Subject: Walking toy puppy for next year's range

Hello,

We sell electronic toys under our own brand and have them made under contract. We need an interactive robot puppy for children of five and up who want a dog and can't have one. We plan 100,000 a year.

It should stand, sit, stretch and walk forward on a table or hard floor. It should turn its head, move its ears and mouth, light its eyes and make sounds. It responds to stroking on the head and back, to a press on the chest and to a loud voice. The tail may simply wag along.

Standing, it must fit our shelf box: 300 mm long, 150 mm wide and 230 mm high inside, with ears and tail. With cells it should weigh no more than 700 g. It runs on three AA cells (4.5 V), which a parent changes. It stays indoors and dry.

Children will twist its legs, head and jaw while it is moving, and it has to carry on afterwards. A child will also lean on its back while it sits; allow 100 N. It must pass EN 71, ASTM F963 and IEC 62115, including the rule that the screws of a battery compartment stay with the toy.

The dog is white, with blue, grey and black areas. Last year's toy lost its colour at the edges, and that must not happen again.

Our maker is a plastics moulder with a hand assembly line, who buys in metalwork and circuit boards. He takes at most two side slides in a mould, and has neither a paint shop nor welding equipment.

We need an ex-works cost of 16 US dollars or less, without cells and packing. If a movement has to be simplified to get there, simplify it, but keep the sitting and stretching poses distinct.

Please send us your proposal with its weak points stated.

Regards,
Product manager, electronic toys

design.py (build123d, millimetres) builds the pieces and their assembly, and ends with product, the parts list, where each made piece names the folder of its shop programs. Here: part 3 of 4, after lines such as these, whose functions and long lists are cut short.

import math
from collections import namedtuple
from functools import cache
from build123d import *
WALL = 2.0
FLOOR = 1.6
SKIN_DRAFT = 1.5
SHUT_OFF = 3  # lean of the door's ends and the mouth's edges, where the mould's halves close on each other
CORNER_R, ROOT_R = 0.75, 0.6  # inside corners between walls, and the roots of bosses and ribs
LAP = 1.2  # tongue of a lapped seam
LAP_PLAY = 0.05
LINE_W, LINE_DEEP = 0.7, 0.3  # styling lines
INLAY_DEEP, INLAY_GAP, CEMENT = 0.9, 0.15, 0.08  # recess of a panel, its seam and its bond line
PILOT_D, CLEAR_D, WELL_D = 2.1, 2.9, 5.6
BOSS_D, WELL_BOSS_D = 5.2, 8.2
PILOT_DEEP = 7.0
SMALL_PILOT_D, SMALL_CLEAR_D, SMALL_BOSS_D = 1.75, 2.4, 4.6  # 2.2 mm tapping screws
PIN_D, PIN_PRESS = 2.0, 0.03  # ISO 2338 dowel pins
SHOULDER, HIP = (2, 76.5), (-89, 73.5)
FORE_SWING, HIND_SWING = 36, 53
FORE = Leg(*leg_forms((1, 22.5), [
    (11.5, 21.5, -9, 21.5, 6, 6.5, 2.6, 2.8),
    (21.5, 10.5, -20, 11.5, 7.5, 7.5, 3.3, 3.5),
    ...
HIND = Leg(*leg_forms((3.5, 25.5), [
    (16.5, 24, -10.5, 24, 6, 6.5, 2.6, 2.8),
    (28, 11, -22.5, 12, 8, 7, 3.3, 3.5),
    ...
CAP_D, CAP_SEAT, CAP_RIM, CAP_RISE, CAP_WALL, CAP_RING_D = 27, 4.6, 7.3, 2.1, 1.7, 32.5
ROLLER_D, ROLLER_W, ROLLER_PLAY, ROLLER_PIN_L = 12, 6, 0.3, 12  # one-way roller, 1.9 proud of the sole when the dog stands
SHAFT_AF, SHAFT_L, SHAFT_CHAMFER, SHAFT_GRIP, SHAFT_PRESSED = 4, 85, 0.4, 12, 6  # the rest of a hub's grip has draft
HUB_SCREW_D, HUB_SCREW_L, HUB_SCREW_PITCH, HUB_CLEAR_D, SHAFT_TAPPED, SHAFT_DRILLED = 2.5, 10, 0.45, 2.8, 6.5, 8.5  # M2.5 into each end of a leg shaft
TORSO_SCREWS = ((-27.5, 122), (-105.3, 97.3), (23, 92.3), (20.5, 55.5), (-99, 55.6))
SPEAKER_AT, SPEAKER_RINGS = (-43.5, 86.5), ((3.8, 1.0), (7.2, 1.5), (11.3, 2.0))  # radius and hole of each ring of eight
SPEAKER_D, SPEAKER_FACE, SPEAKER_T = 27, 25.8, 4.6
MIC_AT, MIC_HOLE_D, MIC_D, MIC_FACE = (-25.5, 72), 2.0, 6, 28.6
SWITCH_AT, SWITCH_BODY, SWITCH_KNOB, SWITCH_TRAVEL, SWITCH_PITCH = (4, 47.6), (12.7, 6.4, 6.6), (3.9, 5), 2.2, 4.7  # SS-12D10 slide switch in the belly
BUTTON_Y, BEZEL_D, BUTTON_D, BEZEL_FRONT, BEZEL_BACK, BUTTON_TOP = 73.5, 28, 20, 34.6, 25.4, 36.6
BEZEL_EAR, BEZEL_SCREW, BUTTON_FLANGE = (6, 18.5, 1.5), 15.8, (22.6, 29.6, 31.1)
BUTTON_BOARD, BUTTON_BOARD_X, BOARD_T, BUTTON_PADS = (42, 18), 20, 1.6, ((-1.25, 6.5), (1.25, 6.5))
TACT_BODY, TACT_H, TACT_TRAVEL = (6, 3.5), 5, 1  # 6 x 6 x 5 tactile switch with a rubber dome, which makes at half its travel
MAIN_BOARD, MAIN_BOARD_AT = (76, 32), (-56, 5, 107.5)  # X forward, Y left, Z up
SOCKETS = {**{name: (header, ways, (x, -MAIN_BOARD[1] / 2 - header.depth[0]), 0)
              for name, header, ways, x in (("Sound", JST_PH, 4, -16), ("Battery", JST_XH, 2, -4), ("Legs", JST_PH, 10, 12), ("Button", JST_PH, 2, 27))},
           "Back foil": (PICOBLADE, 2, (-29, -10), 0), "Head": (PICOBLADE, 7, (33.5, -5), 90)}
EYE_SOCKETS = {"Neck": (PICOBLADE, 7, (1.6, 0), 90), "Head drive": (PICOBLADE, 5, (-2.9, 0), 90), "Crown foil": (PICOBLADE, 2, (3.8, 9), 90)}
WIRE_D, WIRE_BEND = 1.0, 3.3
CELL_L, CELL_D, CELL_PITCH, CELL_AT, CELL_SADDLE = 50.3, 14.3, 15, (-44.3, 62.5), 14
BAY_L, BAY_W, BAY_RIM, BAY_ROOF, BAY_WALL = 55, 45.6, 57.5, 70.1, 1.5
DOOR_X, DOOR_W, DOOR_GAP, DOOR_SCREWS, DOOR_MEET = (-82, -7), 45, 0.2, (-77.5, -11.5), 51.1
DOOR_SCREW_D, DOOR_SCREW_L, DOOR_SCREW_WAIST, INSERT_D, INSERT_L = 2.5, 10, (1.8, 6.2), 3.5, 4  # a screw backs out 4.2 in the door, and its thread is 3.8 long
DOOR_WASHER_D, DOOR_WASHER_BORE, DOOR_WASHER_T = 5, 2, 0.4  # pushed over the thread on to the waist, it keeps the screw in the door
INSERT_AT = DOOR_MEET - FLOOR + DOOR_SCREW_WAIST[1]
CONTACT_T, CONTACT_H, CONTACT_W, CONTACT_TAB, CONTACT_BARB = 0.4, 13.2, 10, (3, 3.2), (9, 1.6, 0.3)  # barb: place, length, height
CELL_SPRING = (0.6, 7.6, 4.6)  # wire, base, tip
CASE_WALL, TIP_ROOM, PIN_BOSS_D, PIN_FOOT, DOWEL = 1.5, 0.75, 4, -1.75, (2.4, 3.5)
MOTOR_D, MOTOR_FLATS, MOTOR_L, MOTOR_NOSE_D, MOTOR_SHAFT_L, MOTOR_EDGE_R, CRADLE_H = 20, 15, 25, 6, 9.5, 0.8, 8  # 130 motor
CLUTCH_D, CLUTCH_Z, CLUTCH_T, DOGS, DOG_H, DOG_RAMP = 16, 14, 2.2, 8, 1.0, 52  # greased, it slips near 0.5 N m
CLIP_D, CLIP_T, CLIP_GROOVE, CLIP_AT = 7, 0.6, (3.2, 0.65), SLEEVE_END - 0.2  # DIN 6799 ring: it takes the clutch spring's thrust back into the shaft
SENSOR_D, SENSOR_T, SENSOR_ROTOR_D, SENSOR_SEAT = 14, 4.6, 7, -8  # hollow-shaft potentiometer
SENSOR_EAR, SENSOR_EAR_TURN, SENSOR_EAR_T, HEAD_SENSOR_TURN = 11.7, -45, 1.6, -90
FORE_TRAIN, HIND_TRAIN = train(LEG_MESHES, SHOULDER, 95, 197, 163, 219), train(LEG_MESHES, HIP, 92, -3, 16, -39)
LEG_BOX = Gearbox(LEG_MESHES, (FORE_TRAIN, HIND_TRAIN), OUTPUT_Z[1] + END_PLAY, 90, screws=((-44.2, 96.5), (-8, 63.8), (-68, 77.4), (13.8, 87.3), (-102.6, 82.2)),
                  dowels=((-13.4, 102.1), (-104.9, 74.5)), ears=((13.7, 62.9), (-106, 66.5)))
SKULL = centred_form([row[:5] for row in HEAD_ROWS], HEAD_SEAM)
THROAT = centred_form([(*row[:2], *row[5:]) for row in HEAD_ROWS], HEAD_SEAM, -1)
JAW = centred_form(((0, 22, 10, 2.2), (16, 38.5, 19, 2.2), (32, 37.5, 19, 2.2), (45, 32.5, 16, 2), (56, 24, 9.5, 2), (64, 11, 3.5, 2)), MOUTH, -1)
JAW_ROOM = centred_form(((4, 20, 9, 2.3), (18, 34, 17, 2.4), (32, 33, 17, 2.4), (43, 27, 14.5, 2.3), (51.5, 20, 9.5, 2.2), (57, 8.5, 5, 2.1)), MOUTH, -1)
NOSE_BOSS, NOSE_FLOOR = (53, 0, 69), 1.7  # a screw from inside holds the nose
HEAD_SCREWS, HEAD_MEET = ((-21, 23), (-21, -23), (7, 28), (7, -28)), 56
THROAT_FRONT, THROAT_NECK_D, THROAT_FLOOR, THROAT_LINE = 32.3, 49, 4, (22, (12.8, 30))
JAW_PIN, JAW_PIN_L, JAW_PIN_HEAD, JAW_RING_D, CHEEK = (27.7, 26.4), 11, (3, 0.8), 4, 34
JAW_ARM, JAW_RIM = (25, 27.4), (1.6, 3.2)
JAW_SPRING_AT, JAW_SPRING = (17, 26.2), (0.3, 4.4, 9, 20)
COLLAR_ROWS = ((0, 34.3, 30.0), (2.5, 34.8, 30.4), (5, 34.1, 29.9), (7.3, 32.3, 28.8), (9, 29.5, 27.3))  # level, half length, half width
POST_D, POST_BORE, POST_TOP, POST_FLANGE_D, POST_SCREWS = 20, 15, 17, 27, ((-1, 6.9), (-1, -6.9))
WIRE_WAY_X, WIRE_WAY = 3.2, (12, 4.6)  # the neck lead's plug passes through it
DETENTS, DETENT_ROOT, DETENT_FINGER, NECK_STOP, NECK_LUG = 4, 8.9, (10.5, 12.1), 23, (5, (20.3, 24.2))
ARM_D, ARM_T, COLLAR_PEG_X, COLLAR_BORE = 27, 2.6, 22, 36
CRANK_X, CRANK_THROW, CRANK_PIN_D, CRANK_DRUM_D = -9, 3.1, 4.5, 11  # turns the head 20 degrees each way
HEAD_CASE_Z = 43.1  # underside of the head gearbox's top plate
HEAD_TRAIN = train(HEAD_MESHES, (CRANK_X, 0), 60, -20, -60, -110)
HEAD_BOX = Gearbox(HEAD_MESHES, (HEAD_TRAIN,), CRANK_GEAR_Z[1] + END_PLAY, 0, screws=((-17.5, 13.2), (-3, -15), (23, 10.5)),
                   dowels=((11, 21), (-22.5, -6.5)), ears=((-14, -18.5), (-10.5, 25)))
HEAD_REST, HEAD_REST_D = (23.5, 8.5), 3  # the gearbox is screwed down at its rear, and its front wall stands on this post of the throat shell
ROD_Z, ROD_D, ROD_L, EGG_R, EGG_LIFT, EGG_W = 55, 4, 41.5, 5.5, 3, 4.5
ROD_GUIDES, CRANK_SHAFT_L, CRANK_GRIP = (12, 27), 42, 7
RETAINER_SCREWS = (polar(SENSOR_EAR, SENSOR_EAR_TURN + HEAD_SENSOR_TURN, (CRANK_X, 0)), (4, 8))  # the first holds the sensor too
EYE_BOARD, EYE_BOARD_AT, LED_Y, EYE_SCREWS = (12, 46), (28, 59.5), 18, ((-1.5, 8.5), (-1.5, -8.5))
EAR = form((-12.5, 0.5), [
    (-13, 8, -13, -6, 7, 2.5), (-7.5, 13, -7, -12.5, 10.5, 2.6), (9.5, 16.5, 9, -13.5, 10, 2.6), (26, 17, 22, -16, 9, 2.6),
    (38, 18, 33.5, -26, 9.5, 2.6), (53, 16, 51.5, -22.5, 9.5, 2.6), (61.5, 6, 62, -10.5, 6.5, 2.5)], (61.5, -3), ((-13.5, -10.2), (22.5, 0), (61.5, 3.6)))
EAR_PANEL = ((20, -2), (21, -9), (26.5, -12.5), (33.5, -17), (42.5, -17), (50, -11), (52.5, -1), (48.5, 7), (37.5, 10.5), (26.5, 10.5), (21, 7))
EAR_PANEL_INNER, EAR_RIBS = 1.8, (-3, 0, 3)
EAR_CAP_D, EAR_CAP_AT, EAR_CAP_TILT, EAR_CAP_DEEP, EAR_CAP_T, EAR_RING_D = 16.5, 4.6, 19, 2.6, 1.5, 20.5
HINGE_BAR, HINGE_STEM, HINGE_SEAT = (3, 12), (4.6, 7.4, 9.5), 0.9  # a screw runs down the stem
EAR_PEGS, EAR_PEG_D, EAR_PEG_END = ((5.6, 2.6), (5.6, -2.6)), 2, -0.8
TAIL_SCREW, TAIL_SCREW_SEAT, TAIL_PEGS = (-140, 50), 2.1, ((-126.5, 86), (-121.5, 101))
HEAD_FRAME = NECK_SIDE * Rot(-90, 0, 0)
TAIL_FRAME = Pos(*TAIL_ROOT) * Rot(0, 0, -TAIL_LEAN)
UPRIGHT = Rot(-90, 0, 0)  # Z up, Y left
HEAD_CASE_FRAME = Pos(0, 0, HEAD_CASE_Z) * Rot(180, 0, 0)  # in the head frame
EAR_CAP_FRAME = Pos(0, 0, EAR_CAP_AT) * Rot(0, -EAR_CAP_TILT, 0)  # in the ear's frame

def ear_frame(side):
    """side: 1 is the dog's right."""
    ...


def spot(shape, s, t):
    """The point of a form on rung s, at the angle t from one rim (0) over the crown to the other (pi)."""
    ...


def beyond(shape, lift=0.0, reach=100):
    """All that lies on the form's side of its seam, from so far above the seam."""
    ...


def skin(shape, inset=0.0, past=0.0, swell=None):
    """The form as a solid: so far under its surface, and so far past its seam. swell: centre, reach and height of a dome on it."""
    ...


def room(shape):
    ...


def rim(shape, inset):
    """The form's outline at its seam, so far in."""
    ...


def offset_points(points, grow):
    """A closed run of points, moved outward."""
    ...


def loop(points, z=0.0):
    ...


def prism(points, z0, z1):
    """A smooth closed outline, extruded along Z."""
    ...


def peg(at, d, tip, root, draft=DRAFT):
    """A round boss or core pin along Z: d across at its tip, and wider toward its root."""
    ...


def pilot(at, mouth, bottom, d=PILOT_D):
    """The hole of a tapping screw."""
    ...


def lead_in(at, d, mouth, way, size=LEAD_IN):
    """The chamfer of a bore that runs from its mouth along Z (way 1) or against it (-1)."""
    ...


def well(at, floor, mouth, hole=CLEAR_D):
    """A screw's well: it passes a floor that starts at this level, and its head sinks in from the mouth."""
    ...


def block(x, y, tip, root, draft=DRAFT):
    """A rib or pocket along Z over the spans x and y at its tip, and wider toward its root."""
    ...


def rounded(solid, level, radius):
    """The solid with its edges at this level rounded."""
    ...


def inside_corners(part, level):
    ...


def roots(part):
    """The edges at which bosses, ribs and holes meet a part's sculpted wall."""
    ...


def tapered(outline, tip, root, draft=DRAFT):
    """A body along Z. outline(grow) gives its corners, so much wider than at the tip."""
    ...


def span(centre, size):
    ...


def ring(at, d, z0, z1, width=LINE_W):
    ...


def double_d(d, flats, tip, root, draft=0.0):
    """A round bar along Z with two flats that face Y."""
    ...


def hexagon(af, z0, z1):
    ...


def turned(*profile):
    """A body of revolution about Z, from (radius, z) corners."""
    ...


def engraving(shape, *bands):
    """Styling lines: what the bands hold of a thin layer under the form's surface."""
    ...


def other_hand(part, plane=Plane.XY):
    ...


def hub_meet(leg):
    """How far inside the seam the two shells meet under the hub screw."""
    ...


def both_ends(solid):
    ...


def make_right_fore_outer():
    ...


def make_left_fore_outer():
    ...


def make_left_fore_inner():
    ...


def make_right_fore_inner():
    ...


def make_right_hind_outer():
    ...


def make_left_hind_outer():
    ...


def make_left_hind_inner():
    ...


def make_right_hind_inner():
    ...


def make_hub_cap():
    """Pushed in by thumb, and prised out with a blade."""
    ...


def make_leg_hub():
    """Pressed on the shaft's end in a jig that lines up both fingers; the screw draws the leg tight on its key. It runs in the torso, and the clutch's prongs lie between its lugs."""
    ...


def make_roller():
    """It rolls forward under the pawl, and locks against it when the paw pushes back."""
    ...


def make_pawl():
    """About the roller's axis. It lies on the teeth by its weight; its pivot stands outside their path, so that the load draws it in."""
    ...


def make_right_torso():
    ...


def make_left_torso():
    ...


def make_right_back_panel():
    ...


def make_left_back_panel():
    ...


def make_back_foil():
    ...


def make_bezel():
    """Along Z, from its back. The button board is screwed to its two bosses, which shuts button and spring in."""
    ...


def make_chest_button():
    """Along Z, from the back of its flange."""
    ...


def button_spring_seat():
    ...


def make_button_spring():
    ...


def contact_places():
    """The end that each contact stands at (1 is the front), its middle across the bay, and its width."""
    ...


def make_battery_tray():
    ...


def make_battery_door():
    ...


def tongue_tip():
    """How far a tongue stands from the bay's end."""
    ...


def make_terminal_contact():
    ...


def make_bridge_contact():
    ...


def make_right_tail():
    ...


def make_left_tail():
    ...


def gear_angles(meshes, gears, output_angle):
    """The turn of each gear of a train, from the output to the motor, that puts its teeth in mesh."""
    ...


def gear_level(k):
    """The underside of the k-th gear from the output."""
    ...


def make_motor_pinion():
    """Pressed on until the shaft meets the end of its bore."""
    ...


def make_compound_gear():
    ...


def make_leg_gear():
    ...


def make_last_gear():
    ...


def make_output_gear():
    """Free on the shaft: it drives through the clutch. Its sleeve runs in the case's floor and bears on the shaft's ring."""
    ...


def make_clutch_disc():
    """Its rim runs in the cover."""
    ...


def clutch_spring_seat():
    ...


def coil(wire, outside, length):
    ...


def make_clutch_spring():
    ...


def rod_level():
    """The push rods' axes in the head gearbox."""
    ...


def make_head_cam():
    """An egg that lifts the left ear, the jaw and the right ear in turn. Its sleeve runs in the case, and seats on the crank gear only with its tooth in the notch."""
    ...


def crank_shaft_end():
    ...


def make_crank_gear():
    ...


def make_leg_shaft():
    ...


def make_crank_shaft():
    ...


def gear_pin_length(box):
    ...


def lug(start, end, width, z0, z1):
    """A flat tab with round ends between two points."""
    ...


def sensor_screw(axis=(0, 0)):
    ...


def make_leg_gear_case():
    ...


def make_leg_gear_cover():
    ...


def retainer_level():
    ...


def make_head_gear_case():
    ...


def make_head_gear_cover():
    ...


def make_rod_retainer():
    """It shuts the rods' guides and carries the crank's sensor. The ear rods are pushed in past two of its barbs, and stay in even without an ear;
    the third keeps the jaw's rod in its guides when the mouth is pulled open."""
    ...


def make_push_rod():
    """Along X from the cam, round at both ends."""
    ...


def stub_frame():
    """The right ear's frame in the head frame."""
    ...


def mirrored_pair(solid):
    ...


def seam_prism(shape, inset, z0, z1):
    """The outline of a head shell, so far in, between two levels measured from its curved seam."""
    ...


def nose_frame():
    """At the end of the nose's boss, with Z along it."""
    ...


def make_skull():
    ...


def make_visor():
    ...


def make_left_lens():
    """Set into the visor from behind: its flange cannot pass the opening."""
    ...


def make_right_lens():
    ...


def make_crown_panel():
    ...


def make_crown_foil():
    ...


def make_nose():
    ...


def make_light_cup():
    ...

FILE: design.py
def mouth_opening():
    """All that lies in front of the throat shell."""
    return Pos(THROAT_FRONT, 0, 34) * Rot(0, SHUT_OFF, 0) * block((0, 60), (-60, 60), -50, 50, 0)


def jaw_pin_hole(d, start=20):
    return Pos(JAW_PIN[0], 0, JAW_PIN[1]) * Rot(90, 0, 0) * peg((0, 0), d, start, 70, 0)


def case_posts():
    """The head gearbox's feet, in the head frame."""
    return [(x, -y) for x, y in HEAD_BOX.ears]

def make_throat():
    x, z = JAW_PIN
    seat, (lug_w, lug_y), (line_x, line_y) = HEAD_CASE_Z - HEAD_BOX.deep - CASE_WALL, NECK_LUG, THROAT_LINE
    with BuildPart() as hollow:
        add(room(THROAT))
        add([peg(at, WELL_BOSS_D, HEAD_MEET, 0) for at in HEAD_SCREWS], mode=Mode.SUBTRACT)
        fillet(roots(hollow), ROOT_R)
        add(peg((0, 0), THROAT_NECK_D - 2 * WALL, THROAT_FLOOR + WALL, 26, 1))
        add(peg((0, 0), POST_D + 3.4, POST_TOP - 0.2, 0, 1), mode=Mode.SUBTRACT)
        fillet(hollow.edges().group_by(Axis.Z)[0], WALL / 2)
        add([peg(at, BOSS_D, seat, 0) for at in case_posts()] + [peg(HEAD_REST, HEAD_REST_D, seat, 0)], mode=Mode.SUBTRACT)
        add(mirrored_pair(block(span(x, 6), (JAW_ARM[1] + 0.5, 45), z + 3.2, 0)), mode=Mode.SUBTRACT)
    with BuildPart() as throat:
        add([skin(THROAT), peg((0, 0), THROAT_NECK_D, THROAT_FLOOR, 24, 1)])
        fillet(roots(throat), WALL / 2)
        add(seam_prism(THROAT, WALL / 2 + LAP_PLAY, -LAP, 0.5))
        add([peg(at, WELL_BOSS_D, HEAD_MEET, 0) & block((-60, 60), (-60, 60), 36, 70, 0) for at in HEAD_SCREWS])
        add([hollow.part, mouth_opening()], mode=Mode.SUBTRACT)
        add([well(at, HEAD_MEET, 0) for at in HEAD_SCREWS] + [pilot(at, seat, seat - 8) for at in case_posts()], mode=Mode.SUBTRACT)
        add([peg((0, 0), POST_D, POST_TOP + 1, 0, 0.8), lead_in((0, 0), POST_D + 0.3, THROAT_FLOOR, 1)], mode=Mode.SUBTRACT)
        add(mirrored_pair(jaw_pin_hole(PIN_D - PIN_PRESS) + jaw_pin_hole(JAW_RING_D, CHEEK)), mode=Mode.SUBTRACT)
        add(engraving(THROAT, *mirrored_pair(block(span(line_x, LINE_W), line_y, 26, 5, 0))), mode=Mode.SUBTRACT)
        add(mirrored_pair(block(span(0, lug_w), lug_y, FLOOR + 0.5, THROAT_FLOOR + 0.5, 0)))
    return throat.part


def jaw_back():
    """All that lies behind the jaw; the gap widens downward, so that it can open."""
    return Pos(THROAT_FRONT + 0.6, 0, 34) * Rot(0, -SHUT_OFF, 0) * block((-90, 0), (-60, 60), -50, 50, 0)


def jaw_spring_seat():
    return JAW_PIN[1] + 0.6


def make_jaw():
    (x, z), finger = JAW_PIN, CRANK_X + EGG_R + ROD_L
    wall = lambda inset, lean: Solid.make_loft([loop(rim(SKULL, inset - lean), 28), loop(rim(SKULL, inset + lean), 48)], ruled=True)
    with BuildPart() as hollow:
        add(skin(JAW_ROOM, 0, 0.5))
        add(mirrored_pair(block((30, 39), (JAW_ARM[0] + 0.2, 40), z + 2.6, 0)), mode=Mode.SUBTRACT)
    with BuildPart() as jaw:
        add(skin(JAW))
        add(hollow.part, mode=Mode.SUBTRACT)
        add((wall(JAW_RIM[0], 0.15) - wall(JAW_RIM[1], -0.15)).cut(beyond(JAW, 0.2), beyond(SKULL, -0.3), jaw_back()))
        add(jaw_back(), mode=Mode.SUBTRACT)
        lever = block((finger, finger + WALL), (-3, 3), ROD_Z + 3, 10)  # it bends aside if the jaw is held shut
        add(lever & (skin(JAW, 1) + block((30, 50), (-10, 10), 30, 70, 0)))
        for arm in mirrored_pair(Pos(0, -JAW_ARM[0], z) * Rot(90, 0, 0) * lug((x, 0), (36, 0), 5.2, 0, JAW_ARM[1] - JAW_ARM[0])):
            add(arm)
        add([block((JAW_SPRING_AT[0], x), JAW_ARM, z - 2, jaw_spring_seat(), 0), peg(JAW_SPRING_AT, JAW_SPRING[1] + 0.8, z - 2, jaw_spring_seat(), 0)])
        add(peg(JAW_SPRING_AT, JAW_SPRING[1] - 1, jaw_spring_seat() + 3, z))
        add(mirrored_pair(jaw_pin_hole(PIN_D + 0.2)), mode=Mode.SUBTRACT)
    return jaw.part


def make_jaw_spring():
    return coil(*JAW_SPRING[:2], HEAD_CASE_Z - jaw_spring_seat())


def collar_body(inset, rows):
    return Solid.make_loft([Wire([Edge.make_ellipse(a - inset, b - inset, Plane.XY.offset(z))]) for z, a, b in rows])


def make_collar():
    """The head rides on its inner ring, between its stops; its spring fingers hold the neck post."""
    bore, top, (inner, outer), (lug_w, lug_y) = THROAT_NECK_D + 1.2, COLLAR_ROWS[-1][0], DETENT_FINGER, NECK_LUG
    nose, stop = DETENT_ROOT, block((-lug_w / 2 - FLOOR, -lug_w / 2), (lug_y[0] - 1.5, lug_y[1] + 1.2), THROAT_FLOOR - 0.2, 1, 0)
    with BuildSketch(Plane.XY.offset(0.2)) as fingers:
        with PolarLocations(0, DETENTS, start_angle=180 / DETENTS):
            Polygon((-15.4, inner), (nose - inner, inner), (-0.2, nose + 0.2), (0.2, nose + 0.2), (inner - nose, inner), (inner - nose, outer), (-14.2, outer), align=None)
    with BuildPart() as channel:
        add(collar_body(FLOOR, ((-1, *COLLAR_ROWS[0][1:]), (2.5, 34.2, 29.9), (5, 33.4, 29.5), (6.5, 32, 29.3))))
        add(peg((0, 0), bore + 2.6, -2, top, SKIN_DRAFT), mode=Mode.SUBTRACT)
        fillet(channel.faces().sort_by(Axis.Z)[-1].inner_wires()[0].edges(), ROOT_R)
    with BuildPart() as collar:
        add(collar_body(0, COLLAR_ROWS))
        add([channel.part, peg((0, 0), bore, FLOOR, top + 1, SKIN_DRAFT)], mode=Mode.SUBTRACT)
        add([peg((0, 0), COLLAR_BORE + 3.2, THROAT_FLOOR, 1, SKIN_DRAFT), *(peg((x, 0), 3, -1.8, 1) for x in (COLLAR_PEG_X, -COLLAR_PEG_X))])
        fillet(inside_corners(collar, FLOOR), CORNER_R)
        add(peg((0, 0), COLLAR_BORE, -1, THROAT_FLOOR + 1), mode=Mode.SUBTRACT)
        extrude(fingers.sketch, amount=THROAT_FLOOR - 0.4)
        add([solid for half in both_ends(Rot(0, 0, NECK_STOP) * stop) for solid in mirrored_pair(half)])
    return collar.part


def wire_way(z0, z1):
    long, wide = WIRE_WAY
    return lug(*((WIRE_WAY_X, y) for y in span(0, long - wide)), wide, z0, z1)


def make_neck_post():
    """The head turns on it, and the wires pass through it. Its square flange goes between the collar's fingers, and lies under the torso's deck."""
    under, r, side = -WALL - 0.2, POST_FLANGE_D / 2, span(0, 2 * DETENT_FINGER[0] - 0.4)
    vee = lambda grow: ((0, DETENT_ROOT - grow), (3 + grow, DETENT_ROOT + 3), (-3 - grow, DETENT_ROOT + 3))
    with BuildPart() as post:
        add(peg((0, 0), POST_D - 0.25, POST_TOP, under))
        chamfer(post.edges().group_by(Axis.Z)[-1], 0.3)
        add(turned((0, under - 2), (r, under - 2), (r, under - 0.8), (r - 0.8, under), (0, under)) & Rot(0, 0, 180 / DETENTS) * block(side, side, under, under - 2))
        add(peg((0, 0), POST_BORE, POST_TOP - FLOOR, under - 2), mode=Mode.SUBTRACT)
        with PolarLocations(0, DETENTS, start_angle=180 / DETENTS):
            add(tapered(vee, under - 2, POST_TOP + 1), mode=Mode.SUBTRACT)
        for at in POST_SCREWS:
            add(peg(at, BOSS_D, POST_TOP - PILOT_DEEP - 0.5, POST_TOP - 0.5))
            add(pilot(at, POST_TOP, POST_TOP - PILOT_DEEP + 0.6), mode=Mode.SUBTRACT)
        add(wire_way(POST_TOP - FLOOR, POST_TOP + 1), mode=Mode.SUBTRACT)
    return post.part


def make_neck_arm():
    """Holds the head on the post; the crank's pin runs in its slot."""
    with BuildPart() as arm:
        with BuildSketch():
            Circle(ARM_D / 2)
            with Locations((CRANK_X - 1.5, 0)):
                SlotCenterToCenter(6, CRANK_PIN_D + 4)
            with Locations((CRANK_X, 0)):
                SlotCenterToCenter(2 * CRANK_THROW + 0.4, CRANK_PIN_D + 0.2, mode=Mode.SUBTRACT)
        extrude(amount=ARM_T)
        with Locations(*POST_SCREWS):
            Hole(CLEAR_D / 2)
        add(wire_way(-1, ARM_T + 1), mode=Mode.SUBTRACT)
    return arm.part


# ---------------------------------------------------------------- ears
def ear_cap_body(grow, top):
    """The cap's conical seat, which draws from the ear's mould although it is tilted."""
    r = EAR_CAP_D / 2 + grow
    flare = math.tan(math.radians(EAR_CAP_TILT + 2))
    return turned((0, -EAR_CAP_DEEP), (r - EAR_CAP_T * flare, -EAR_CAP_DEEP), (r + (top + EAR_CAP_DEEP - EAR_CAP_T) * flare, top), (0, top))


@cache
def make_right_ear():
    (bar_d, bar_l), (thick, wide, _) = HINGE_BAR, HINGE_STEM
    rod = (stub_frame().inverse() * Pos(CRANK_X, -EGG_R - ROD_L, ROD_Z)).position
    with BuildPart() as hollow:
        add(room(EAR))
        add(peg((0.8, 0), EAR_CAP_D + 2, -9, 12) & (EAR_CAP_FRAME * block((-20, 20), (-20, 20), -EAR_CAP_DEEP - 1.4, 12, 0)), mode=Mode.SUBTRACT)
        add([block(span(0, thick + 4.4), span(0, bar_l + 2.8), -bar_d / 2 - 1.3, 6), block((rod.X - 2.5, rod.X + 4.5), span(rod.Y, 2.6), rod.Z, 12)], mode=Mode.SUBTRACT)
        add([peg(at, EAR_PEG_D + 2.2, EAR_PEG_END, 6) for at in EAR_PEGS], mode=Mode.SUBTRACT)
        add([block((-14, x), span(y, 1), z, 2) for y in EAR_RIBS for x, z in ((-9, -7.5), (-4, -2.6))], mode=Mode.SUBTRACT)
    with BuildPart() as ear:
        add(skin(EAR))
        add(hollow.part, mode=Mode.SUBTRACT)
        add(EAR_CAP_FRAME * ear_cap_body(0.05, 2), mode=Mode.SUBTRACT)
        add([block(span(0, bar_d + 0.2), span(0, bar_l + 0.3), 0, 6, 0), Rot(90, 0, 0) * peg((0, 0), bar_d + 0.2, *span(0, bar_l + 0.3), 0),
             block(span(0, thick + 1.8), span(0, wide + 0.4), -5, 6)], mode=Mode.SUBTRACT)
        add([peg(at, EAR_PEG_D + CEMENT, EAR_PEG_END - 0.1, 6) for at in EAR_PEGS], mode=Mode.SUBTRACT)
        bands = [prism(offset_points(EAR_PANEL, LINE_W / 2 - inset), 0, 20) - prism(offset_points(EAR_PANEL, -LINE_W / 2 - inset), -1, 21) for inset in (0, EAR_PANEL_INNER)]
        add(engraving(EAR, *bands, ring((0.6, 0), EAR_RING_D, -6, 20)), mode=Mode.SUBTRACT)
    return ear.part


def make_left_ear():
    return other_hand(make_right_ear())


def make_ear_cap():
    r, rim_z = EAR_CAP_D / 2, EAR_CAP_T - EAR_CAP_DEEP
    with BuildPart() as cap:
        add(ear_cap_body(0, rim_z))
        with BuildSketch(Plane.XZ):
            with BuildLine():
                Polyline((r, rim_z), (0, rim_z), (0, 0.6))
                TangentArc((0, 0.6), (r, rim_z), tangent=(1, 0))
            make_face()
        revolve(axis=Axis.Z)
        add([EAR_CAP_FRAME.inverse() * peg(at, EAR_PEG_D, EAR_PEG_END, 4.6) for at in EAR_PEGS])
    return cap.part


def make_ear_hinge():
    """Its trunnions lie in the ear's cradle, which they hold from outside; its stem, along X, is keyed and screwed into the skull's stub."""
    (bar_d, bar_l), (thick, wide, long) = HINGE_BAR, HINGE_STEM
    with BuildPart() as hinge:
        Box(long, wide, thick, align=(Align.MIN, Align.CENTER, Align.CENTER))
        chamfer(hinge.faces().sort_by(Axis.X)[-1].edges(), 0.3)
        Cylinder(bar_d / 2, bar_l, rotation=(90, 0, 0))
        add([block((-bar_d, HINGE_SEAT), span(0, 4.5), -thick, thick, 0), Rot(0, 90, 0) * peg((0, 0), SMALL_CLEAR_D, long, 0)], mode=Mode.SUBTRACT)
    return hinge.part


# ================================================================ bare boards
def bare_board(size, holes=(), hole_d=CLEAR_D):
    with BuildPart() as board:
        with BuildSketch():
            RectangleRounded(*size, 1)
        extrude(amount=BOARD_T)
        if holes:
            with Locations(*holes):
                Hole(hole_d / 2)
    return board.part


def make_main_board():
    return bare_board(MAIN_BOARD)


def make_button_board():
    return bare_board(BUTTON_BOARD, ((BEZEL_SCREW, 0), (-BEZEL_SCREW, 0)), SMALL_CLEAR_D)


def make_eye_board():
    return bare_board(EYE_BOARD, EYE_SCREWS)


# ================================================================ bought parts
def pan_screw(d, head_d, head_h, *shank):
    """shank: its (radius, z) corners from the tip up."""
    with BuildPart() as screw:
        add(turned((0, shank[0][1]), *shank, (head_d / 2, 0), (head_d / 2, 0.58 * head_h), (head_d / 3, head_h), (0, head_h)))
        add([block(span(0, a), span(0, b), 0.45 * head_h, head_h, 0) for a, b in ((d, 0.2 * d), (0.2 * d, d))], mode=Mode.SUBTRACT)
    return screw.part


def tapping_screw(d, length, head_d, head_h):
    return pan_screw(d, head_d, head_h, (0.1 * d, -length), (d / 2, 0.8 * d - length), (d / 2, 0))


def make_hub_screw():
    r = HUB_SCREW_D / 2
    return pan_screw(HUB_SCREW_D, 5, 2.1, (r - 0.3, -HUB_SCREW_L), (r, 0.3 - HUB_SCREW_L), (r, 0))


def make_door_screw():
    r, (waist_d, waist_l) = DOOR_SCREW_D / 2, DOOR_SCREW_WAIST
    return pan_screw(DOOR_SCREW_D, 5, 2.1, (r - 0.3, -DOOR_SCREW_L), (r, 0.3 - DOOR_SCREW_L), (r, -waist_l), (waist_d / 2, -waist_l), (waist_d / 2, 0))


def make_door_washer():
    with BuildPart() as washer:
        Cylinder(DOOR_WASHER_D / 2, DOOR_WASHER_T, align=(Align.CENTER, Align.CENTER, Align.MIN))
        Hole(DOOR_WASHER_BORE / 2)
    return washer.part


def make_door_insert():
    with BuildPart() as insert:
        Cylinder(INSERT_D / 2, INSERT_L, align=(Align.CENTER, Align.CENTER, Align.MAX))
        Hole(DOOR_SCREW_D / 2)
    return insert.part


def make_screw():
    return tapping_screw(2.6, 8, 4.9, 2.16)


def make_small_screw():
    return tapping_screw(2.2, 6.5, 4.2, 1.83)


def make_ear_screw():
    return tapping_screw(2.2, 13, 4.2, 1.83)


def dowel(length):
    with BuildPart() as pin:
        Cylinder(PIN_D / 2, length, align=(Align.CENTER, Align.CENTER, Align.MIN))
        chamfer(pin.edges().filter_by(GeomType.CIRCLE), 0.2)
    return pin.part


def make_gear_pin():
    return dowel(gear_pin_length(HEAD_BOX))


def make_leg_gear_pin():
    return dowel(gear_pin_length(LEG_BOX))


def make_roller_pin():
    return dowel(ROLLER_PIN_L)


def make_jaw_pin():
    r, (head_d, head_h) = PIN_D / 2, JAW_PIN_HEAD
    with BuildPart() as pin:
        add(turned((0, -JAW_PIN_L), (r - 0.3, -JAW_PIN_L), (r, 0.3 - JAW_PIN_L), (r, 0), (head_d / 2, 0), (head_d / 2, head_h - 0.3), (head_d / 2 - 0.3, head_h), (0, head_h)))
    return pin.part


def make_shaft_ring():
    bore = CLIP_GROOVE[0]
    with BuildPart() as clip:
        with BuildSketch():
            Circle(CLIP_D / 2)
            Circle(bore / 2, mode=Mode.SUBTRACT)
            Rectangle(CLIP_D, bore - 0.5, align=(Align.MIN, Align.CENTER), mode=Mode.SUBTRACT)
        extrude(amount=CLIP_T)
    return clip.part


def make_cell():
    r, can = CELL_D / 2, CELL_L - 1.2
    with BuildPart() as cell:
        add(turned((0, 0), (r - 0.4, 0), (r, 0.5), (r, can - 0.5), (r - 0.4, can), (2.55, can), (2.55, CELL_L), (0, CELL_L)))
    return cell.part


def make_cell_spring():
    """A conical coil, as the cell squeezes it."""
    (wire_d, base, tip), length = CELL_SPRING, BAY_L - CELL_L - tongue_tip() - CONTACT_T
    with BuildPart() as spring:
        add(turned((base / 2 - wire_d, 0), (base / 2, 0), (tip / 2, length), (tip / 2 - wire_d, length)))
    return spring.part


def motor_tabs():
    return [(x, MOTOR_FLATS / 2 + 2, 2 - MOTOR_L) for x in (-4, 4)]


def make_motor_can():
    with BuildPart() as can:
        add([rounded(double_d(MOTOR_D, MOTOR_FLATS, 0, -MOTOR_L), 0, MOTOR_EDGE_R), peg((0, 0), MOTOR_NOSE_D, 1.6, 0, 0), peg((0, 0), 10, -MOTOR_L - 2, -MOTOR_L, 0)])
        add([block(span(x, 2), (y - 3, y), z - 0.2, z + 0.2, 0) for x, y, z in motor_tabs()])
        add(peg((0, 0), PIN_D + 0.05, -MOTOR_L, 2, 0), mode=Mode.SUBTRACT)
    return can.part


def make_motor_shaft():
    with BuildPart() as shaft:
        add(peg((0, 0), PIN_D, 0.1 - MOTOR_L, MOTOR_SHAFT_L, 0))
    return shaft.part


def sensor_tabs():
    return [(x, SENSOR_D / 2 + 3, -SENSOR_T / 2) for x in (-2.5, 0, 2.5)]


def make_sensor():
    """Below its seat."""
    with BuildPart() as housing:
        add([peg((0, 0), SENSOR_D, 0, -SENSOR_T, 0), lug((0, 0), sensor_screw(), 5.6, -SENSOR_EAR_T, 0)])
        add([block(span(x, 1), (y - 4, y), z - 0.15, z + 0.15, 0) for x, y, z in sensor_tabs()])
        add([peg((0, 0), SENSOR_ROTOR_D + 0.05, 0, -SENSOR_T, 0), peg(sensor_screw(), CLEAR_D, 0, -SENSOR_T, 0)], mode=Mode.SUBTRACT)
    return housing.part


def make_sensor_rotor():
    with BuildPart() as rotor:
        add(peg((0, 0), SENSOR_ROTOR_D, -0.1, -SENSOR_T, 0))
        add([hexagon(SHAFT_AF + 0.02, -SENSOR_T, 0), lead_in((0, 0), SHAFT_AF, -0.1, -1)], mode=Mode.SUBTRACT)
    return rotor.part


def make_tactile_switch():
    size, high = TACT_BODY
    with BuildPart() as switch:
        Box(size, size, high, align=(Align.CENTER, Align.CENTER, Align.MIN))
        add(peg((0, 0), 3.6, high - 1.5 - TACT_TRAVEL, high, 0), mode=Mode.SUBTRACT)
    return switch.part


def make_tactile_plunger():
    with BuildPart() as plunger:
        add(peg((0, 0), 3.5, TACT_BODY[1] - 1.5, TACT_H, 0))
    return plunger.part


def switch_tabs():
    return [(k * SWITCH_PITCH, SWITCH_BODY[1] + 4) for k in (0, 1, -1)]


def make_slide_switch():
    long, high, wide = SWITCH_BODY
    with BuildPart() as switch:
        Box(long, high, wide, align=(Align.CENTER, Align.MIN, Align.CENTER))
        add([block(span(x, 1.2), (high, y), -0.3, 0.3, 0) for x, y in switch_tabs()])
        add(block(span(0, SWITCH_KNOB[0] + SWITCH_TRAVEL), (0, 2), *span(0, SWITCH_KNOB[0] + 0.1), 0), mode=Mode.SUBTRACT)
    return switch.part


def make_switch_knob():
    wide, long = SWITCH_KNOB
    with BuildPart() as knob:
        add(block(span(0, wide), (-long, 1.95), *span(0, wide), 0))
    return knob.part


def make_speaker():
    r = SPEAKER_D / 2
    with BuildPart() as speaker:
        add(turned((0, -1.2), (4, -1.6), (r - 1.5, -0.4), (r - 1.5, 0), (r, 0), (r, -2.2), (7, -2.8), (7, -SPEAKER_T), (0, -SPEAKER_T)))
    return speaker.part


def make_microphone():
    with BuildPart() as capsule:
        Cylinder(MIC_D / 2, 2.7, align=(Align.CENTER, Align.CENTER, Align.MAX))
    return capsule.part


def socket(header, ways, *_):
    """A header with its plug in."""
    long, (front, back) = (ways - 1) * header.pitch + 2 * header.ends, header.depth
    with BuildPart() as pair:
        add(block(span(0, long), header.depth, 0, header.high, 0))
        if header.sideways:
            add(block(span(0, long - 1), (front - header.plug, front), 0.4, header.high - 0.4, 0))
        else:
            add(block(span(0, long - 0.4), (front + 0.2, back - 0.2), header.high, header.high + header.plug, 0))
    return pair.part


def make_battery_socket():
    return socket(*SOCKETS["Battery"])


def make_leg_socket():
    return socket(*SOCKETS["Legs"])


def make_sound_socket():
    return socket(*SOCKETS["Sound"])


def make_button_socket():
    return socket(*SOCKETS["Button"])


def make_head_socket():
    return socket(*SOCKETS["Head"])


def make_foil_socket():
    return socket(*SOCKETS["Back foil"])


def make_head_drive_socket():
    return socket(*EYE_SOCKETS["Head drive"])


# ================================================================ the dog on the floor
def sole_height(leg, swing, pitch):
    """The lowest point of a paw or its roller, with the body pitched about its origin."""
    place = Rot(0, 0, pitch) * Pos(*leg.pivot) * Rot(0, 0, swing)
    height = lambda point: (place * Pos(*point)).position.Y
    outline = [spot(leg.outer, s / 20, t)[:2] for s in range(120, 20 * len(leg.outer.rows) + 21) for t in (0, math.pi)]
    return min(*map(height, outline), height(leg.roller) - ROLLER_D / 2)


def sitting_frame():
    """The body frame when all four paws touch z = 0."""
    pitch = 0
    for _ in range(12):
        pitch += math.degrees((sole_height(HIND, HIND_SWING, pitch) - sole_height(FORE, FORE_SWING, pitch)) / 100)
    return Pos(0, 0, -sole_height(FORE, FORE_SWING, pitch)) * Rot(0, 0, -90) * Rot(90, 0, 0) * Rot(0, 0, pitch)


def point(frame, *at):
    return [round(v, 3) for v in (frame * Pos(*at)).position]


def heading(frame, *way):
    return [round(v, 5) for v in (frame * Pos(*way)).position - frame.position]


def wire(colour, *corners):
    """A wire laid in straight runs and round bends. corners: (body, point)."""
    at = [Vector(p) for _, p in corners]
    runs = [(b - a).normalized() for a, b in zip(at, at[1:])]
    through = [(corners[0][0], at[0], runs[0])]
    for (on, _), corner, before, after in zip(corners[1:], at[1:], runs, runs[1:]):
        half = math.radians(before.get_angle(after)) / 2
        lead, crown = WIRE_BEND * math.tan(half), WIRE_BEND * (1 / math.cos(half) - 1)
        bend = [(on, corner - before * lead, before), (on, corner + (after - before).normalized() * crown, (before + after).normalized()), (on, corner + after * lead, after)]
        through += [mark for mark in (bend if half > 0.5 else bend[::2]) if (mark[1] - through[-1][1]).length > 0.5]
    through.append((corners[-1][0], at[-1], runs[-1]))
    return {"d": WIRE_D, "finish": f"{colour} plastic", "through": [[on, [round(v, 3) for v in p], [round(v, 4) for v in way]] for on, p, way in through]}


if __name__ == "__main__":
    FLIP = Rot(0, 180, 0)
    body = sitting_frame()
    head, upright, tail = body * HEAD_FRAME, body * UPRIGHT, body * TAIL_FRAME
    head_case, chest = head * HEAD_CASE_FRAME, body * Pos(0, BUTTON_Y) * Rot(0, 90, 0)
    main_board_at, eye_board_at = upright * Pos(*MAIN_BOARD_AT), head * Pos(EYE_BOARD_AT[0], 0, EYE_BOARD_AT[1])
    button_board_at, switch_at = chest * Pos(0, 0, BUTTON_BOARD_X), body * Pos(*SWITCH_AT)
    speaker_at, microphone_at = body * Pos(*SPEAKER_AT, SPEAKER_FACE), body * Pos(*MIC_AT, MIC_FACE)
    sides = 1, -1  # right, left
    axles = [body * Pos(*SHOULDER) * Rot(0, 0, FORE_SWING), body * Pos(*HIP) * Rot(0, 0, HIND_SWING)]
    # Right fore, left fore, right hind, left hind: the seam, and the same frame with Z outward
    legs = [(leg, side, axle * Pos(0, 0, side * leg.seam)) for leg, axle in zip((FORE, HIND), axles) for side in sides]
    outward = lambda side: Location() if side > 0 else FLIP
    # Fore, hind and head gear trains: frame, centres, the turn of each gear, and the motor's place
    trains = [(frame, gears, gear_angles(box.meshes, gears, turn), frame * Pos(*gears[4], -CASE_WALL) * Rot(0, 0, motor_turn))
              for frame, box, gears, turn, motor_turn in ((body, LEG_BOX, FORE_TRAIN, FORE_SWING, -90), (body, LEG_BOX, HIND_TRAIN, HIND_SWING, 90), (head_case, HEAD_BOX, HEAD_TRAIN, 0, 0))]
    stage = lambda n, k: trains[n][0] * Pos(*trains[n][1][k], gear_level(k)) * Rot(0, 0, trains[n][2][k])
    crank = head_case * Pos(CRANK_X, 0)
    sensors = [*(body * Pos(*axis, SENSOR_SEAT) for axis in (SHOULDER, HIP)), crank * Pos(0, 0, retainer_level() - CASE_WALL) * Rot(0, 0, HEAD_SENSOR_TURN)]
    rods = [crank * Rot(0, 0, turn) * Pos(EGG_R, 0, rod_level()) for turn in (90, -90, 0)]  # right ear, left ear, jaw
    ears = [body * ear_frame(side) for side in sides]
    ears_out = [ear * (Location() if side > 0 else Rot(180, 0, 0)) for ear, side in zip(ears, sides)]
    # Each cell's axis, from the end of the bay at its minus
    lanes = [upright * Pos(CELL_AT[0], k * CELL_PITCH, CELL_AT[1]) * Rot(0, 90 if k else -90, 0) * Pos(0, 0, -BAY_L / 2) for k in (-1, 0, 1)]
    contacts = [(w, upright * Plane((CELL_AT[0] + end * BAY_L / 2, y, BAY_ROOF - CONTACT_H), x_dir=(0, -end, 0), z_dir=(-end, 0, 0)).location) for end, y, w in contact_places()]
    sockets = {name: board * Pos(*at, BOARD_T) * Rot(0, 0, turn) for board, table in ((main_board_at, SOCKETS), (eye_board_at, EYE_SOCKETS)) for name, (_, _, at, turn) in table.items()}

    screw, small_screw, ear_screw, hub_screw = make_screw(), make_small_screw(), make_ear_screw(), make_hub_screw()
    roller_pin, gear_pin, leg_gear_pin, jaw_pin, shaft_ring = make_roller_pin(), make_gear_pin(), make_leg_gear_pin(), make_jaw_pin(), make_shaft_ring()
    hub_cap, leg_hub, roller, pawl, leg_shaft = make_hub_cap(), make_leg_hub(), make_roller(), make_pawl(), make_leg_shaft()
    motor_can, motor_shaft, motor_pinion = make_motor_can(), make_motor_shaft(), make_motor_pinion()
    compound_gear, leg_gear, last_gear = make_compound_gear(), make_leg_gear(), make_last_gear()
    output_gear, clutch_disc, clutch_spring = make_output_gear(), make_clutch_disc(), make_clutch_spring()
    sensor, sensor_rotor, push_rod, light_cup = make_sensor(), make_sensor_rotor(), make_push_rod(), make_light_cup()
    terminal_contact, bridge_contact, ear_hinge, ear_cap = make_terminal_contact(), make_bridge_contact(), make_ear_hinge(), make_ear_cap()
    head_socket, foil_socket, cell, cell_spring = make_head_socket(), make_foil_socket(), make_cell(), make_cell_spring()
    door_screw, door_washer, door_insert = make_door_screw(), make_door_washer(), make_door_insert()

    assembly = Compound(children=[
        body * make_left_torso(),  # Left torso shell-1

        body * make_right_torso(),  # Right torso shell-1
        *[body * Pos(*at, FLOOR) * screw for at in TORSO_SCREWS],  # Torso screw
        body * make_left_back_panel(),  # Left back panel-1
        body * make_right_back_panel(),  # Right back panel-1
        body * make_back_foil(),  # Back foil-1
        chest * Pos(0, 0, BEZEL_BACK) * Rot(0, 0, 90) * make_bezel(),  # Bezel-1
        chest * Pos(0, 0, BUTTON_FLANGE[1]) * make_chest_button(),  # Chest button-1
        chest * Pos(0, 0, button_spring_seat()) * make_button_spring(),  # Button spring-1
        button_board_at * make_button_board(),  # Button board-1
        *[button_board_at * Pos(side * BEZEL_SCREW, 0) * FLIP * small_screw for side in sides],  # Button screw
        button_board_at * Pos(0, 0, BOARD_T) * make_tactile_switch(),  # Tactile switch-1
        button_board_at * Pos(0, 0, BOARD_T) * make_tactile_plunger(),  # Tactile plunger-1
        main_board_at * make_main_board(),  # Main board-1
        sockets["Battery"] * make_battery_socket(),  # Battery socket-1
        sockets["Legs"] * make_leg_socket(),  # Leg socket-1
        sockets["Sound"] * make_sound_socket(),  # Sound socket-1
        sockets["Button"] * make_button_socket(),  # Button socket-1
        *[sockets[name] * head_socket for name in ("Head", "Neck")],  # Head socket
        *[sockets[name] * foil_socket for name in ("Back foil", "Crown foil")],  # Foil socket
        sockets["Head drive"] * make_head_drive_socket(),  # Head drive socket-1
        switch_at * make_slide_switch(),  # Slide switch-1
        switch_at * Pos(SWITCH_TRAVEL / 2, 0) * make_switch_knob(),  # Switch knob-1
        speaker_at * make_speaker(),  # Speaker-1
        microphone_at * make_microphone(),  # Microphone-1
        upright * make_battery_tray(),  # Battery tray-1
        *[place * terminal_contact for w, place in contacts if w == CONTACT_W],  # Terminal contact
        *[place * bridge_contact for w, place in contacts if w != CONTACT_W],  # Bridge contact
        *[lane * Pos(0, 0, CONTACT_T) * cell_spring for lane in lanes],  # Cell spring
        *[lane * Pos(0, 0, BAY_L - tongue_tip() - CELL_L) * cell for lane in lanes],  # Cell
        *[upright * Pos(x, 0, INSERT_AT) * FLIP * door_insert for x in DOOR_SCREWS],  # Door insert
        upright * make_battery_door(),  # Battery door-1
        *[upright * Pos(x, 0, DOOR_MEET - FLOOR) * FLIP * door_screw for x in DOOR_SCREWS],  # Door screw
        *[upright * Pos(x, 0, DOOR_MEET) * door_washer for x in DOOR_SCREWS],  # Door washer
        body * make_left_tail(),  # Left tail half-1
        body * make_right_tail(),  # Right tail half-1
        body * Pos(*TAIL_SCREW, TAIL_SCREW_SEAT) * small_screw,  # Tail screw-1

        body * make_leg_gear_case(),  # Leg gear case-1
        body * make_leg_gear_cover(),  # Leg gear cover-1
        *[body * Pos(*at, LEG_BOX.deep + CASE_WALL) * screw for at in LEG_BOX.screws],  # Leg cover screw
        *[body * Pos(*at) * screw for at in LEG_BOX.ears],  # Leg case screw
        *[motor * motor_can for *_, motor in trains[:2]],  # Leg motor
        *[motor * motor_shaft for *_, motor in trains[:2]],  # Leg motor shaft
        trains[2][3] * motor_can,  # Head motor-1
        trains[2][3] * motor_shaft,  # Head motor shaft-1
        *[frame * Pos(*gears[4]) * Rot(0, 0, turns[4]) * motor_pinion for frame, gears, turns, _ in trains],  # Motor pinion
        *[body * Pos(*at, PIN_FOOT) * leg_gear_pin for gears in LEG_BOX.trains for at in gears[1:4]],  # Leg gear pin
        *[stage(n, k) * leg_gear for n in (0, 1) for k in (2, 3)],  # Leg gear
        *[stage(n, 1) * last_gear for n in (0, 1)],  # Last gear
        *[axle * leg_shaft for axle in axles],  # Leg shaft
        *[axle * Pos(0, 0, CLIP_AT - CLIP_T) * shaft_ring for axle in axles],  # Shaft ring
        *[axle * output_gear for axle in axles],  # Output gear
        *[axle * Pos(0, 0, CLUTCH_Z) * clutch_disc for axle in axles],  # Clutch disc
        *[axle * Pos(0, 0, clutch_spring_seat()) * clutch_spring for axle in axles],  # Clutch spring
        *[axle * outward(side) * leg_hub for axle in axles for side in sides],  # Leg hub
        *[place * sensor for place in sensors],  # Angle sensor
        *[place * Rot(0, 0, turn) * sensor_rotor for place, turn in zip(sensors, (FORE_SWING, HIND_SWING, -HEAD_SENSOR_TURN))],  # Sensor rotor
        *[place * Pos(*sensor_screw(), -SENSOR_EAR_T) * FLIP * screw for place in sensors],  # Sensor screw

        legs[0][2] * make_right_fore_outer(),  # Right fore outer shell-1
        legs[0][2] * make_right_fore_inner(),  # Right fore inner shell-1
        legs[1][2] * make_left_fore_outer(),  # Left fore outer shell-1
        legs[1][2] * make_left_fore_inner(),  # Left fore inner shell-1
        legs[2][2] * make_right_hind_outer(),  # Right hind outer shell-1
        legs[2][2] * make_right_hind_inner(),  # Right hind inner shell-1
        legs[3][2] * make_left_hind_outer(),  # Left hind outer shell-1
        legs[3][2] * make_left_hind_inner(),  # Left hind inner shell-1
        *[seam * Pos(*leg.knee) * outward(-side) * Pos(0, 0, LAP + FLOOR) * screw for leg, side, seam in legs],  # Knee screw
        *[seam * Pos(*leg.paw) * outward(-side) * Pos(0, 0, FLOOR) * screw for leg, side, seam in legs],  # Paw screw
        *[seam * outward(side) * Pos(0, 0, FLOOR - hub_meet(leg)) * hub_screw for leg, side, seam in legs],  # Hub screw
        *[seam * outward(side) * Pos(0, 0, CAP_SEAT) * hub_cap for leg, side, seam in legs],  # Hub cap
        *[seam * Pos(*leg.roller) * roller for leg, side, seam in legs],  # Paw roller
        *[seam * Pos(*leg.roller, -ROLLER_PIN_L / 2) * roller_pin for leg, side, seam in legs],  # Roller pin
        *[seam * Pos(*leg.roller) * pawl for leg, side, seam in legs],  # Pawl

        head * make_collar(),  # Collar-1
        head * make_neck_post(),  # Neck post-1
        head * Pos(0, 0, POST_TOP) * make_neck_arm(),  # Neck arm-1
        *[head * Pos(*at, POST_TOP + ARM_T) * screw for at in POST_SCREWS],  # Neck screw
        head * make_throat(),  # Throat shell-1
        head * make_skull(),  # Skull shell-1
        *[head * Pos(*at, HEAD_MEET - FLOOR) * FLIP * screw for at in HEAD_SCREWS],  # Head screw
        head * make_visor(),  # Visor-1
        head * make_right_lens(),  # Right eye lens-1
        head * make_left_lens(),  # Left eye lens-1
        head * make_nose(),  # Nose-1
        head * nose_frame() * Pos(0, 0, -NOSE_FLOOR) * FLIP * small_screw,  # Nose screw-1
        head * make_crown_panel(),  # Crown panel-1
        head * make_crown_foil(),  # Crown foil-1
        eye_board_at * make_eye_board(),  # Eye board-1
        *[eye_board_at * Pos(0, side * LED_Y, BOARD_T) * light_cup for side in sides],  # Light cup
        *[eye_board_at * Pos(*at, BOARD_T) * screw for at in EYE_SCREWS],  # Eye board screw
        head * make_jaw(),  # Jaw-1
        *[head * Pos(JAW_PIN[0], 0, JAW_PIN[1]) * Rot(side * 90, 0, 0) * Pos(0, 0, CHEEK) * jaw_pin for side in sides],  # Jaw pin
        head * Pos(*JAW_SPRING_AT, jaw_spring_seat()) * make_jaw_spring(),  # Jaw spring-1
        head_case * make_head_gear_case(),  # Head gear case-1
        head_case * make_head_gear_cover(),  # Head gear cover-1
        *[head_case * Pos(*at, HEAD_BOX.deep + CASE_WALL) * screw for at in HEAD_BOX.screws],  # Head cover screw
        *[head_case * Pos(*at, HEAD_BOX.deep) * FLIP * screw for at in HEAD_BOX.ears],  # Head case screw
        *[head_case * Pos(*at, PIN_FOOT) * gear_pin for at in HEAD_TRAIN[1:4]],  # Gear pin
        *[stage(2, k) * compound_gear for k in (1, 2, 3)],  # Compound gear
        crank * make_crank_gear(),  # Crank gear-1
        crank * Pos(0, 0, crank_shaft_end() - CRANK_SHAFT_L / 2) * make_crank_shaft(),  # Crank shaft-1
        crank * make_head_cam(),  # Head cam-1
        *[place * push_rod for place in rods],  # Push rod
        head_case * make_rod_retainer(),  # Rod retainer-1
        head_case * Pos(*RETAINER_SCREWS[1], retainer_level() - CASE_WALL) * FLIP * screw,  # Retainer screw-1
        ears[0] * make_right_ear(),  # Right ear-1
        ears[1] * make_left_ear(),  # Left ear-1
        *[ear * Rot(0, 90, 0) * ear_hinge for ear in ears_out],  # Ear hinge
        *[ear * Pos(0, 0, -HINGE_SEAT) * ear_screw for ear in ears_out],  # Ear screw
        *[ear * EAR_CAP_FRAME * ear_cap for ear in ears_out],  # Ear cap
    ])

    WHITE, BLUE, GREY, BLACK, NATURAL = "#f4f2f0 plastic", "#12309a plastic", "#8b8d8f plastic", "#0c0c0e plastic", "#ebe6d6 plastic"

    def made(material, finish, *names, **more):
        return {name: {"folder": name.lower().replace(" ", "_"), "material": material, "finish": finish, **more} for name in names}

    def bought(what, *names, **more):
        return {name: {"bought": what, **more} for name in names}

    def copies(name, count, first=1):
        return [f"{name}-{k}" for k in range(first, first + count)]

    def hinge(name, on, moves, frame, axis=(0, 0, 1), **more):
        return {"name": name, "type": "hinge", "on": on, "moves": moves, "at": point(frame, 0, 0, 0), "axis": heading(frame, *axis), **more}

    def slide(name, on, frame, axis, travel, **more):
        return {**hinge(name, on, name, frame, axis, **more), "type": "slide", "range": travel}

    def put(frame, way, travel, *names):
        return {"put": list(names), "from": heading(frame, *way), "travel": travel}

    def group(name, first, *steps):
        return {"group": name, "steps": [{"put": [first]}, *steps]}

    LEG_NAMES = "Right fore", "Left fore", "Right hind", "Left hind"
    TRAIN_NAMES, OUTPUTS = ("fore", "hind", "head"), (("shoulders", "Output gear-1"), ("hips", "Output gear-2"), ("crank", "Crank gear-1"))
    STAGES = [(f"Last gear-{n}", *copies("Leg gear", 2, 2 * n - 1)) for n in (1, 2)] + [copies("Compound gear", 3)]
    GEAR_PINS = copies("Leg gear pin", 3), copies("Leg gear pin", 3, 4), copies("Gear pin", 3)
    MAIN_SOCKETS = "Battery socket-1", "Leg socket-1", "Sound socket-1", "Button socket-1", "Head socket-1", "Foil socket-1"
    HEAD_SOCKETS = "Head socket-2", "Head drive socket-1", "Foil socket-2"
    MOTORS = [("Leg motor-1", "Leg motor shaft-1"), ("Leg motor-2", "Leg motor shaft-2"), ("Head motor-1", "Head motor shaft-1")]
    # The head's motor has the weaker winding: held fast, it stalls before anything breaks. The knurl under each pinion is drawn plain
    LEG_MOTOR, HEAD_MOTOR = (f"130-size brushed DC motor 4.5 V {rating} stalled, knurled shaft, with suppression capacitor" for rating in ("9000 rpm, 1.2 A", "6800 rpm, 0.38 A"))
    SLIDE_SWITCH, SPRUNG_CONTACTS = "slide switch SS-12D10, 3 A", ("Bridge contact-2", "Bridge contact-1", "Terminal contact-2")
    SENSOR, FOIL = "hollow-shaft potentiometer 14 mm, 10k, 330 degrees, endless, for a 4 mm hexagon", "self-adhesive copper foil 0.1 mm"
    UP, DOWN, RIGHT, LEFT = (0, 1, 0), (0, -1, 0), (0, 0, 1), (0, 0, -1)
    ALONG, BACK = (0, 0, 1), (0, 0, -1)
    NECK_TURN, EAR_LIFT, JAW_DROP = math.degrees(math.asin(CRANK_THROW / -CRANK_X)), 12, 6.5

    pieces = {
        **made("ABS", WHITE, "Left torso shell", "Right torso shell", "Skull shell", "Throat shell", "Jaw", "Battery tray", "Battery door", "Light cup",
               *(f"{leg} {half} shell" for leg in LEG_NAMES for half in ("outer", "inner"))),
        **made("ABS", BLUE, "Right ear", "Left ear", "Ear cap", "Collar", "Bezel", "Chest button", "Hub cap"),
        **made("ABS", GREY, "Left back panel", "Right back panel", "Crown panel"),
        **made("ABS", BLACK, "Visor", "Nose", "Left tail half", "Right tail half"),
        **made("PC", "#d8c020 plastic", "Right eye lens", "Left eye lens"),
        **made("ABS", NATURAL, "Leg gear case", "Leg gear cover", "Head gear case", "Head gear cover", "Rod retainer"),
        **made("acetal (POM)", WHITE, "Motor pinion", "Compound gear", "Leg gear", "Last gear", "Output gear", "Clutch disc", "Leg hub", "Pawl",
               "Crank gear", "Head cam", "Push rod", "Neck arm", "Neck post"),
        **made("zinc", "zinc", "Ear hinge"),
        **made("TPU", "#d9d9d9 plastic", "Paw roller"),
        **made("free-cutting steel 11SMnPb30", "steel", "Leg shaft", "Crank shaft"),
        **made("spring steel", "steel", "Clutch spring", "Jaw spring", "Button spring"),
        **made("phosphor bronze", "nickel", "Terminal contact", "Bridge contact"),
        **made("FR4", "green", "Main board", "Button board", "Eye board"),
        **bought("TAPPING 2.6x8", "Torso screw", "Leg cover screw", "Leg case screw", "Knee screw", "Paw screw", "Neck screw", "Head screw",
                 "Eye board screw", "Head cover screw", "Head case screw", "Retainer screw", "Sensor screw"),
        **bought("TAPPING 2.2x6.5", "Tail screw", "Button screw", "Nose screw"), **bought("TAPPING 2.2x13", "Ear screw"),
        **bought("ISO7045 M2.5x10", "Hub screw"),  # with a thread-locking patch
        **bought("captive pan head screw M2.5 x 10, waisted", "Door screw", finish="zinc steel", material="steel", grams=0.5,
                 threads=[{"male": True, "d": DOOR_SCREW_D, "pitch": 0.45, "from": [0, 0, -DOOR_SCREW_WAIST[1]], "to": [0, 0, -DOOR_SCREW_L]}]),
        **bought("nylon retaining washer M2.5", "Door washer", finish=NATURAL, material="PA6", grams=0.01, flexible=True),
        **bought("INSERT M2.5x4", "Door insert"), **bought("DIN6799 3.2", "Shaft ring"), **bought("CELL AA", "Cell", grams=23),
        **bought("ISO2338 2x18", "Gear pin"), **bought("ISO2338 2x20", "Leg gear pin"), **bought("ISO2338 2x12", "Roller pin"),
        **bought("headed knurled steel pin 2 x 11", "Jaw pin", finish="steel", material="steel", grams=0.3),  # 2.2 over the knurl under its head, which is drawn plain
        **bought("conical battery spring for AA cells, 9 mm free", "Cell spring", finish="nickel", material="spring steel", grams=0.2, flexible=True),
        **bought(LEG_MOTOR, "Leg motor", finish="zinc steel", material="steel", grams=17), **bought(LEG_MOTOR, "Leg motor shaft", finish="steel", material="steel", grams=0.8),
        **bought(HEAD_MOTOR, "Head motor", finish="zinc steel", material="steel", grams=17), **bought(HEAD_MOTOR, "Head motor shaft", finish="steel", material="steel", grams=0.8),
        **bought(SENSOR, "Angle sensor", finish="black plastic", grams=0.9), **bought(SENSOR, "Sensor rotor", finish=NATURAL, material="acetal (POM)", grams=0.2),
        **bought("soft-touch tactile switch 6 x 6 x 5, 1.6 N, 1 mm travel", "Tactile switch", "Tactile plunger", finish="black plastic", grams=0.15),
        **bought(SLIDE_SWITCH, "Slide switch", finish="steel", grams=1.2), **bought(SLIDE_SWITCH, "Switch knob", finish="black plastic", grams=0.2),
        **bought("mylar speaker 27 mm 16 ohm 0.5 W", "Speaker", finish="black plastic", grams=5),
        **bought("electret microphone 6 x 2.7", "Microphone", finish="aluminium", grams=0.3),
        **bought(FOIL, "Back foil", finish="copper", material="copper", grams=0.27), **bought(FOIL, "Crown foil", finish="copper", material="copper", grams=0.4),
        **{name: {"bought": f"{kind}, header with plug", "finish": NATURAL, "grams": grams} for name, kind, grams in (
            ("Battery socket", "JST XH 2-way connector 3 A", 0.4), ("Leg socket", "JST PH 10-way connector 2 A", 0.8), ("Sound socket", "JST PH 4-way connector 2 A", 0.3),
            ("Button socket", "JST PH 2-way connector 2 A", 0.2), ("Head socket", "Molex PicoBlade 7-way connector 1 A", 0.2),
            ("Head drive socket", "Molex PicoBlade 5-way connector 1 A", 0.15), ("Foil socket", "Molex PicoBlade 2-way connector 1 A", 0.1))}}

    bodies = {"torso": ["Left torso shell-1"], "tail": ["Left tail half-1", "Right tail half-1", "Tail screw-1"],
              "button": ["Chest button-1"], "plunger": ["Tactile plunger-1"], "power": ["Switch knob-1"],
              "head": ["Throat shell-1", "Skull shell-1", "Visor-1", "Right eye lens-1", "Left eye lens-1", "Nose-1", "Crown panel-1", "Crown foil-1", "Eye board-1", "Head gear case-1",
                       "Head gear cover-1", "Rod retainer-1", "Head motor-1", "Jaw spring-1", "Angle sensor-3", "Sensor screw-3", "Retainer screw-1", "Nose screw-1", *HEAD_SOCKETS,
                       *GEAR_PINS[2], *copies("Head screw", 4), *copies("Head cover screw", 3),
                       *(copy for name in ("Light cup", "Eye board screw", "Jaw pin", "Head case screw", "Ear hinge", "Ear screw") for copy in copies(name, 2))],
              "crank": ["Crank gear-1", "Crank shaft-1", "Head cam-1", "Sensor rotor-3"], "jaw": ["Jaw-1"],
              "right ear": ["Right ear-1", "Ear cap-1"], "left ear": ["Left ear-1", "Ear cap-2"]}
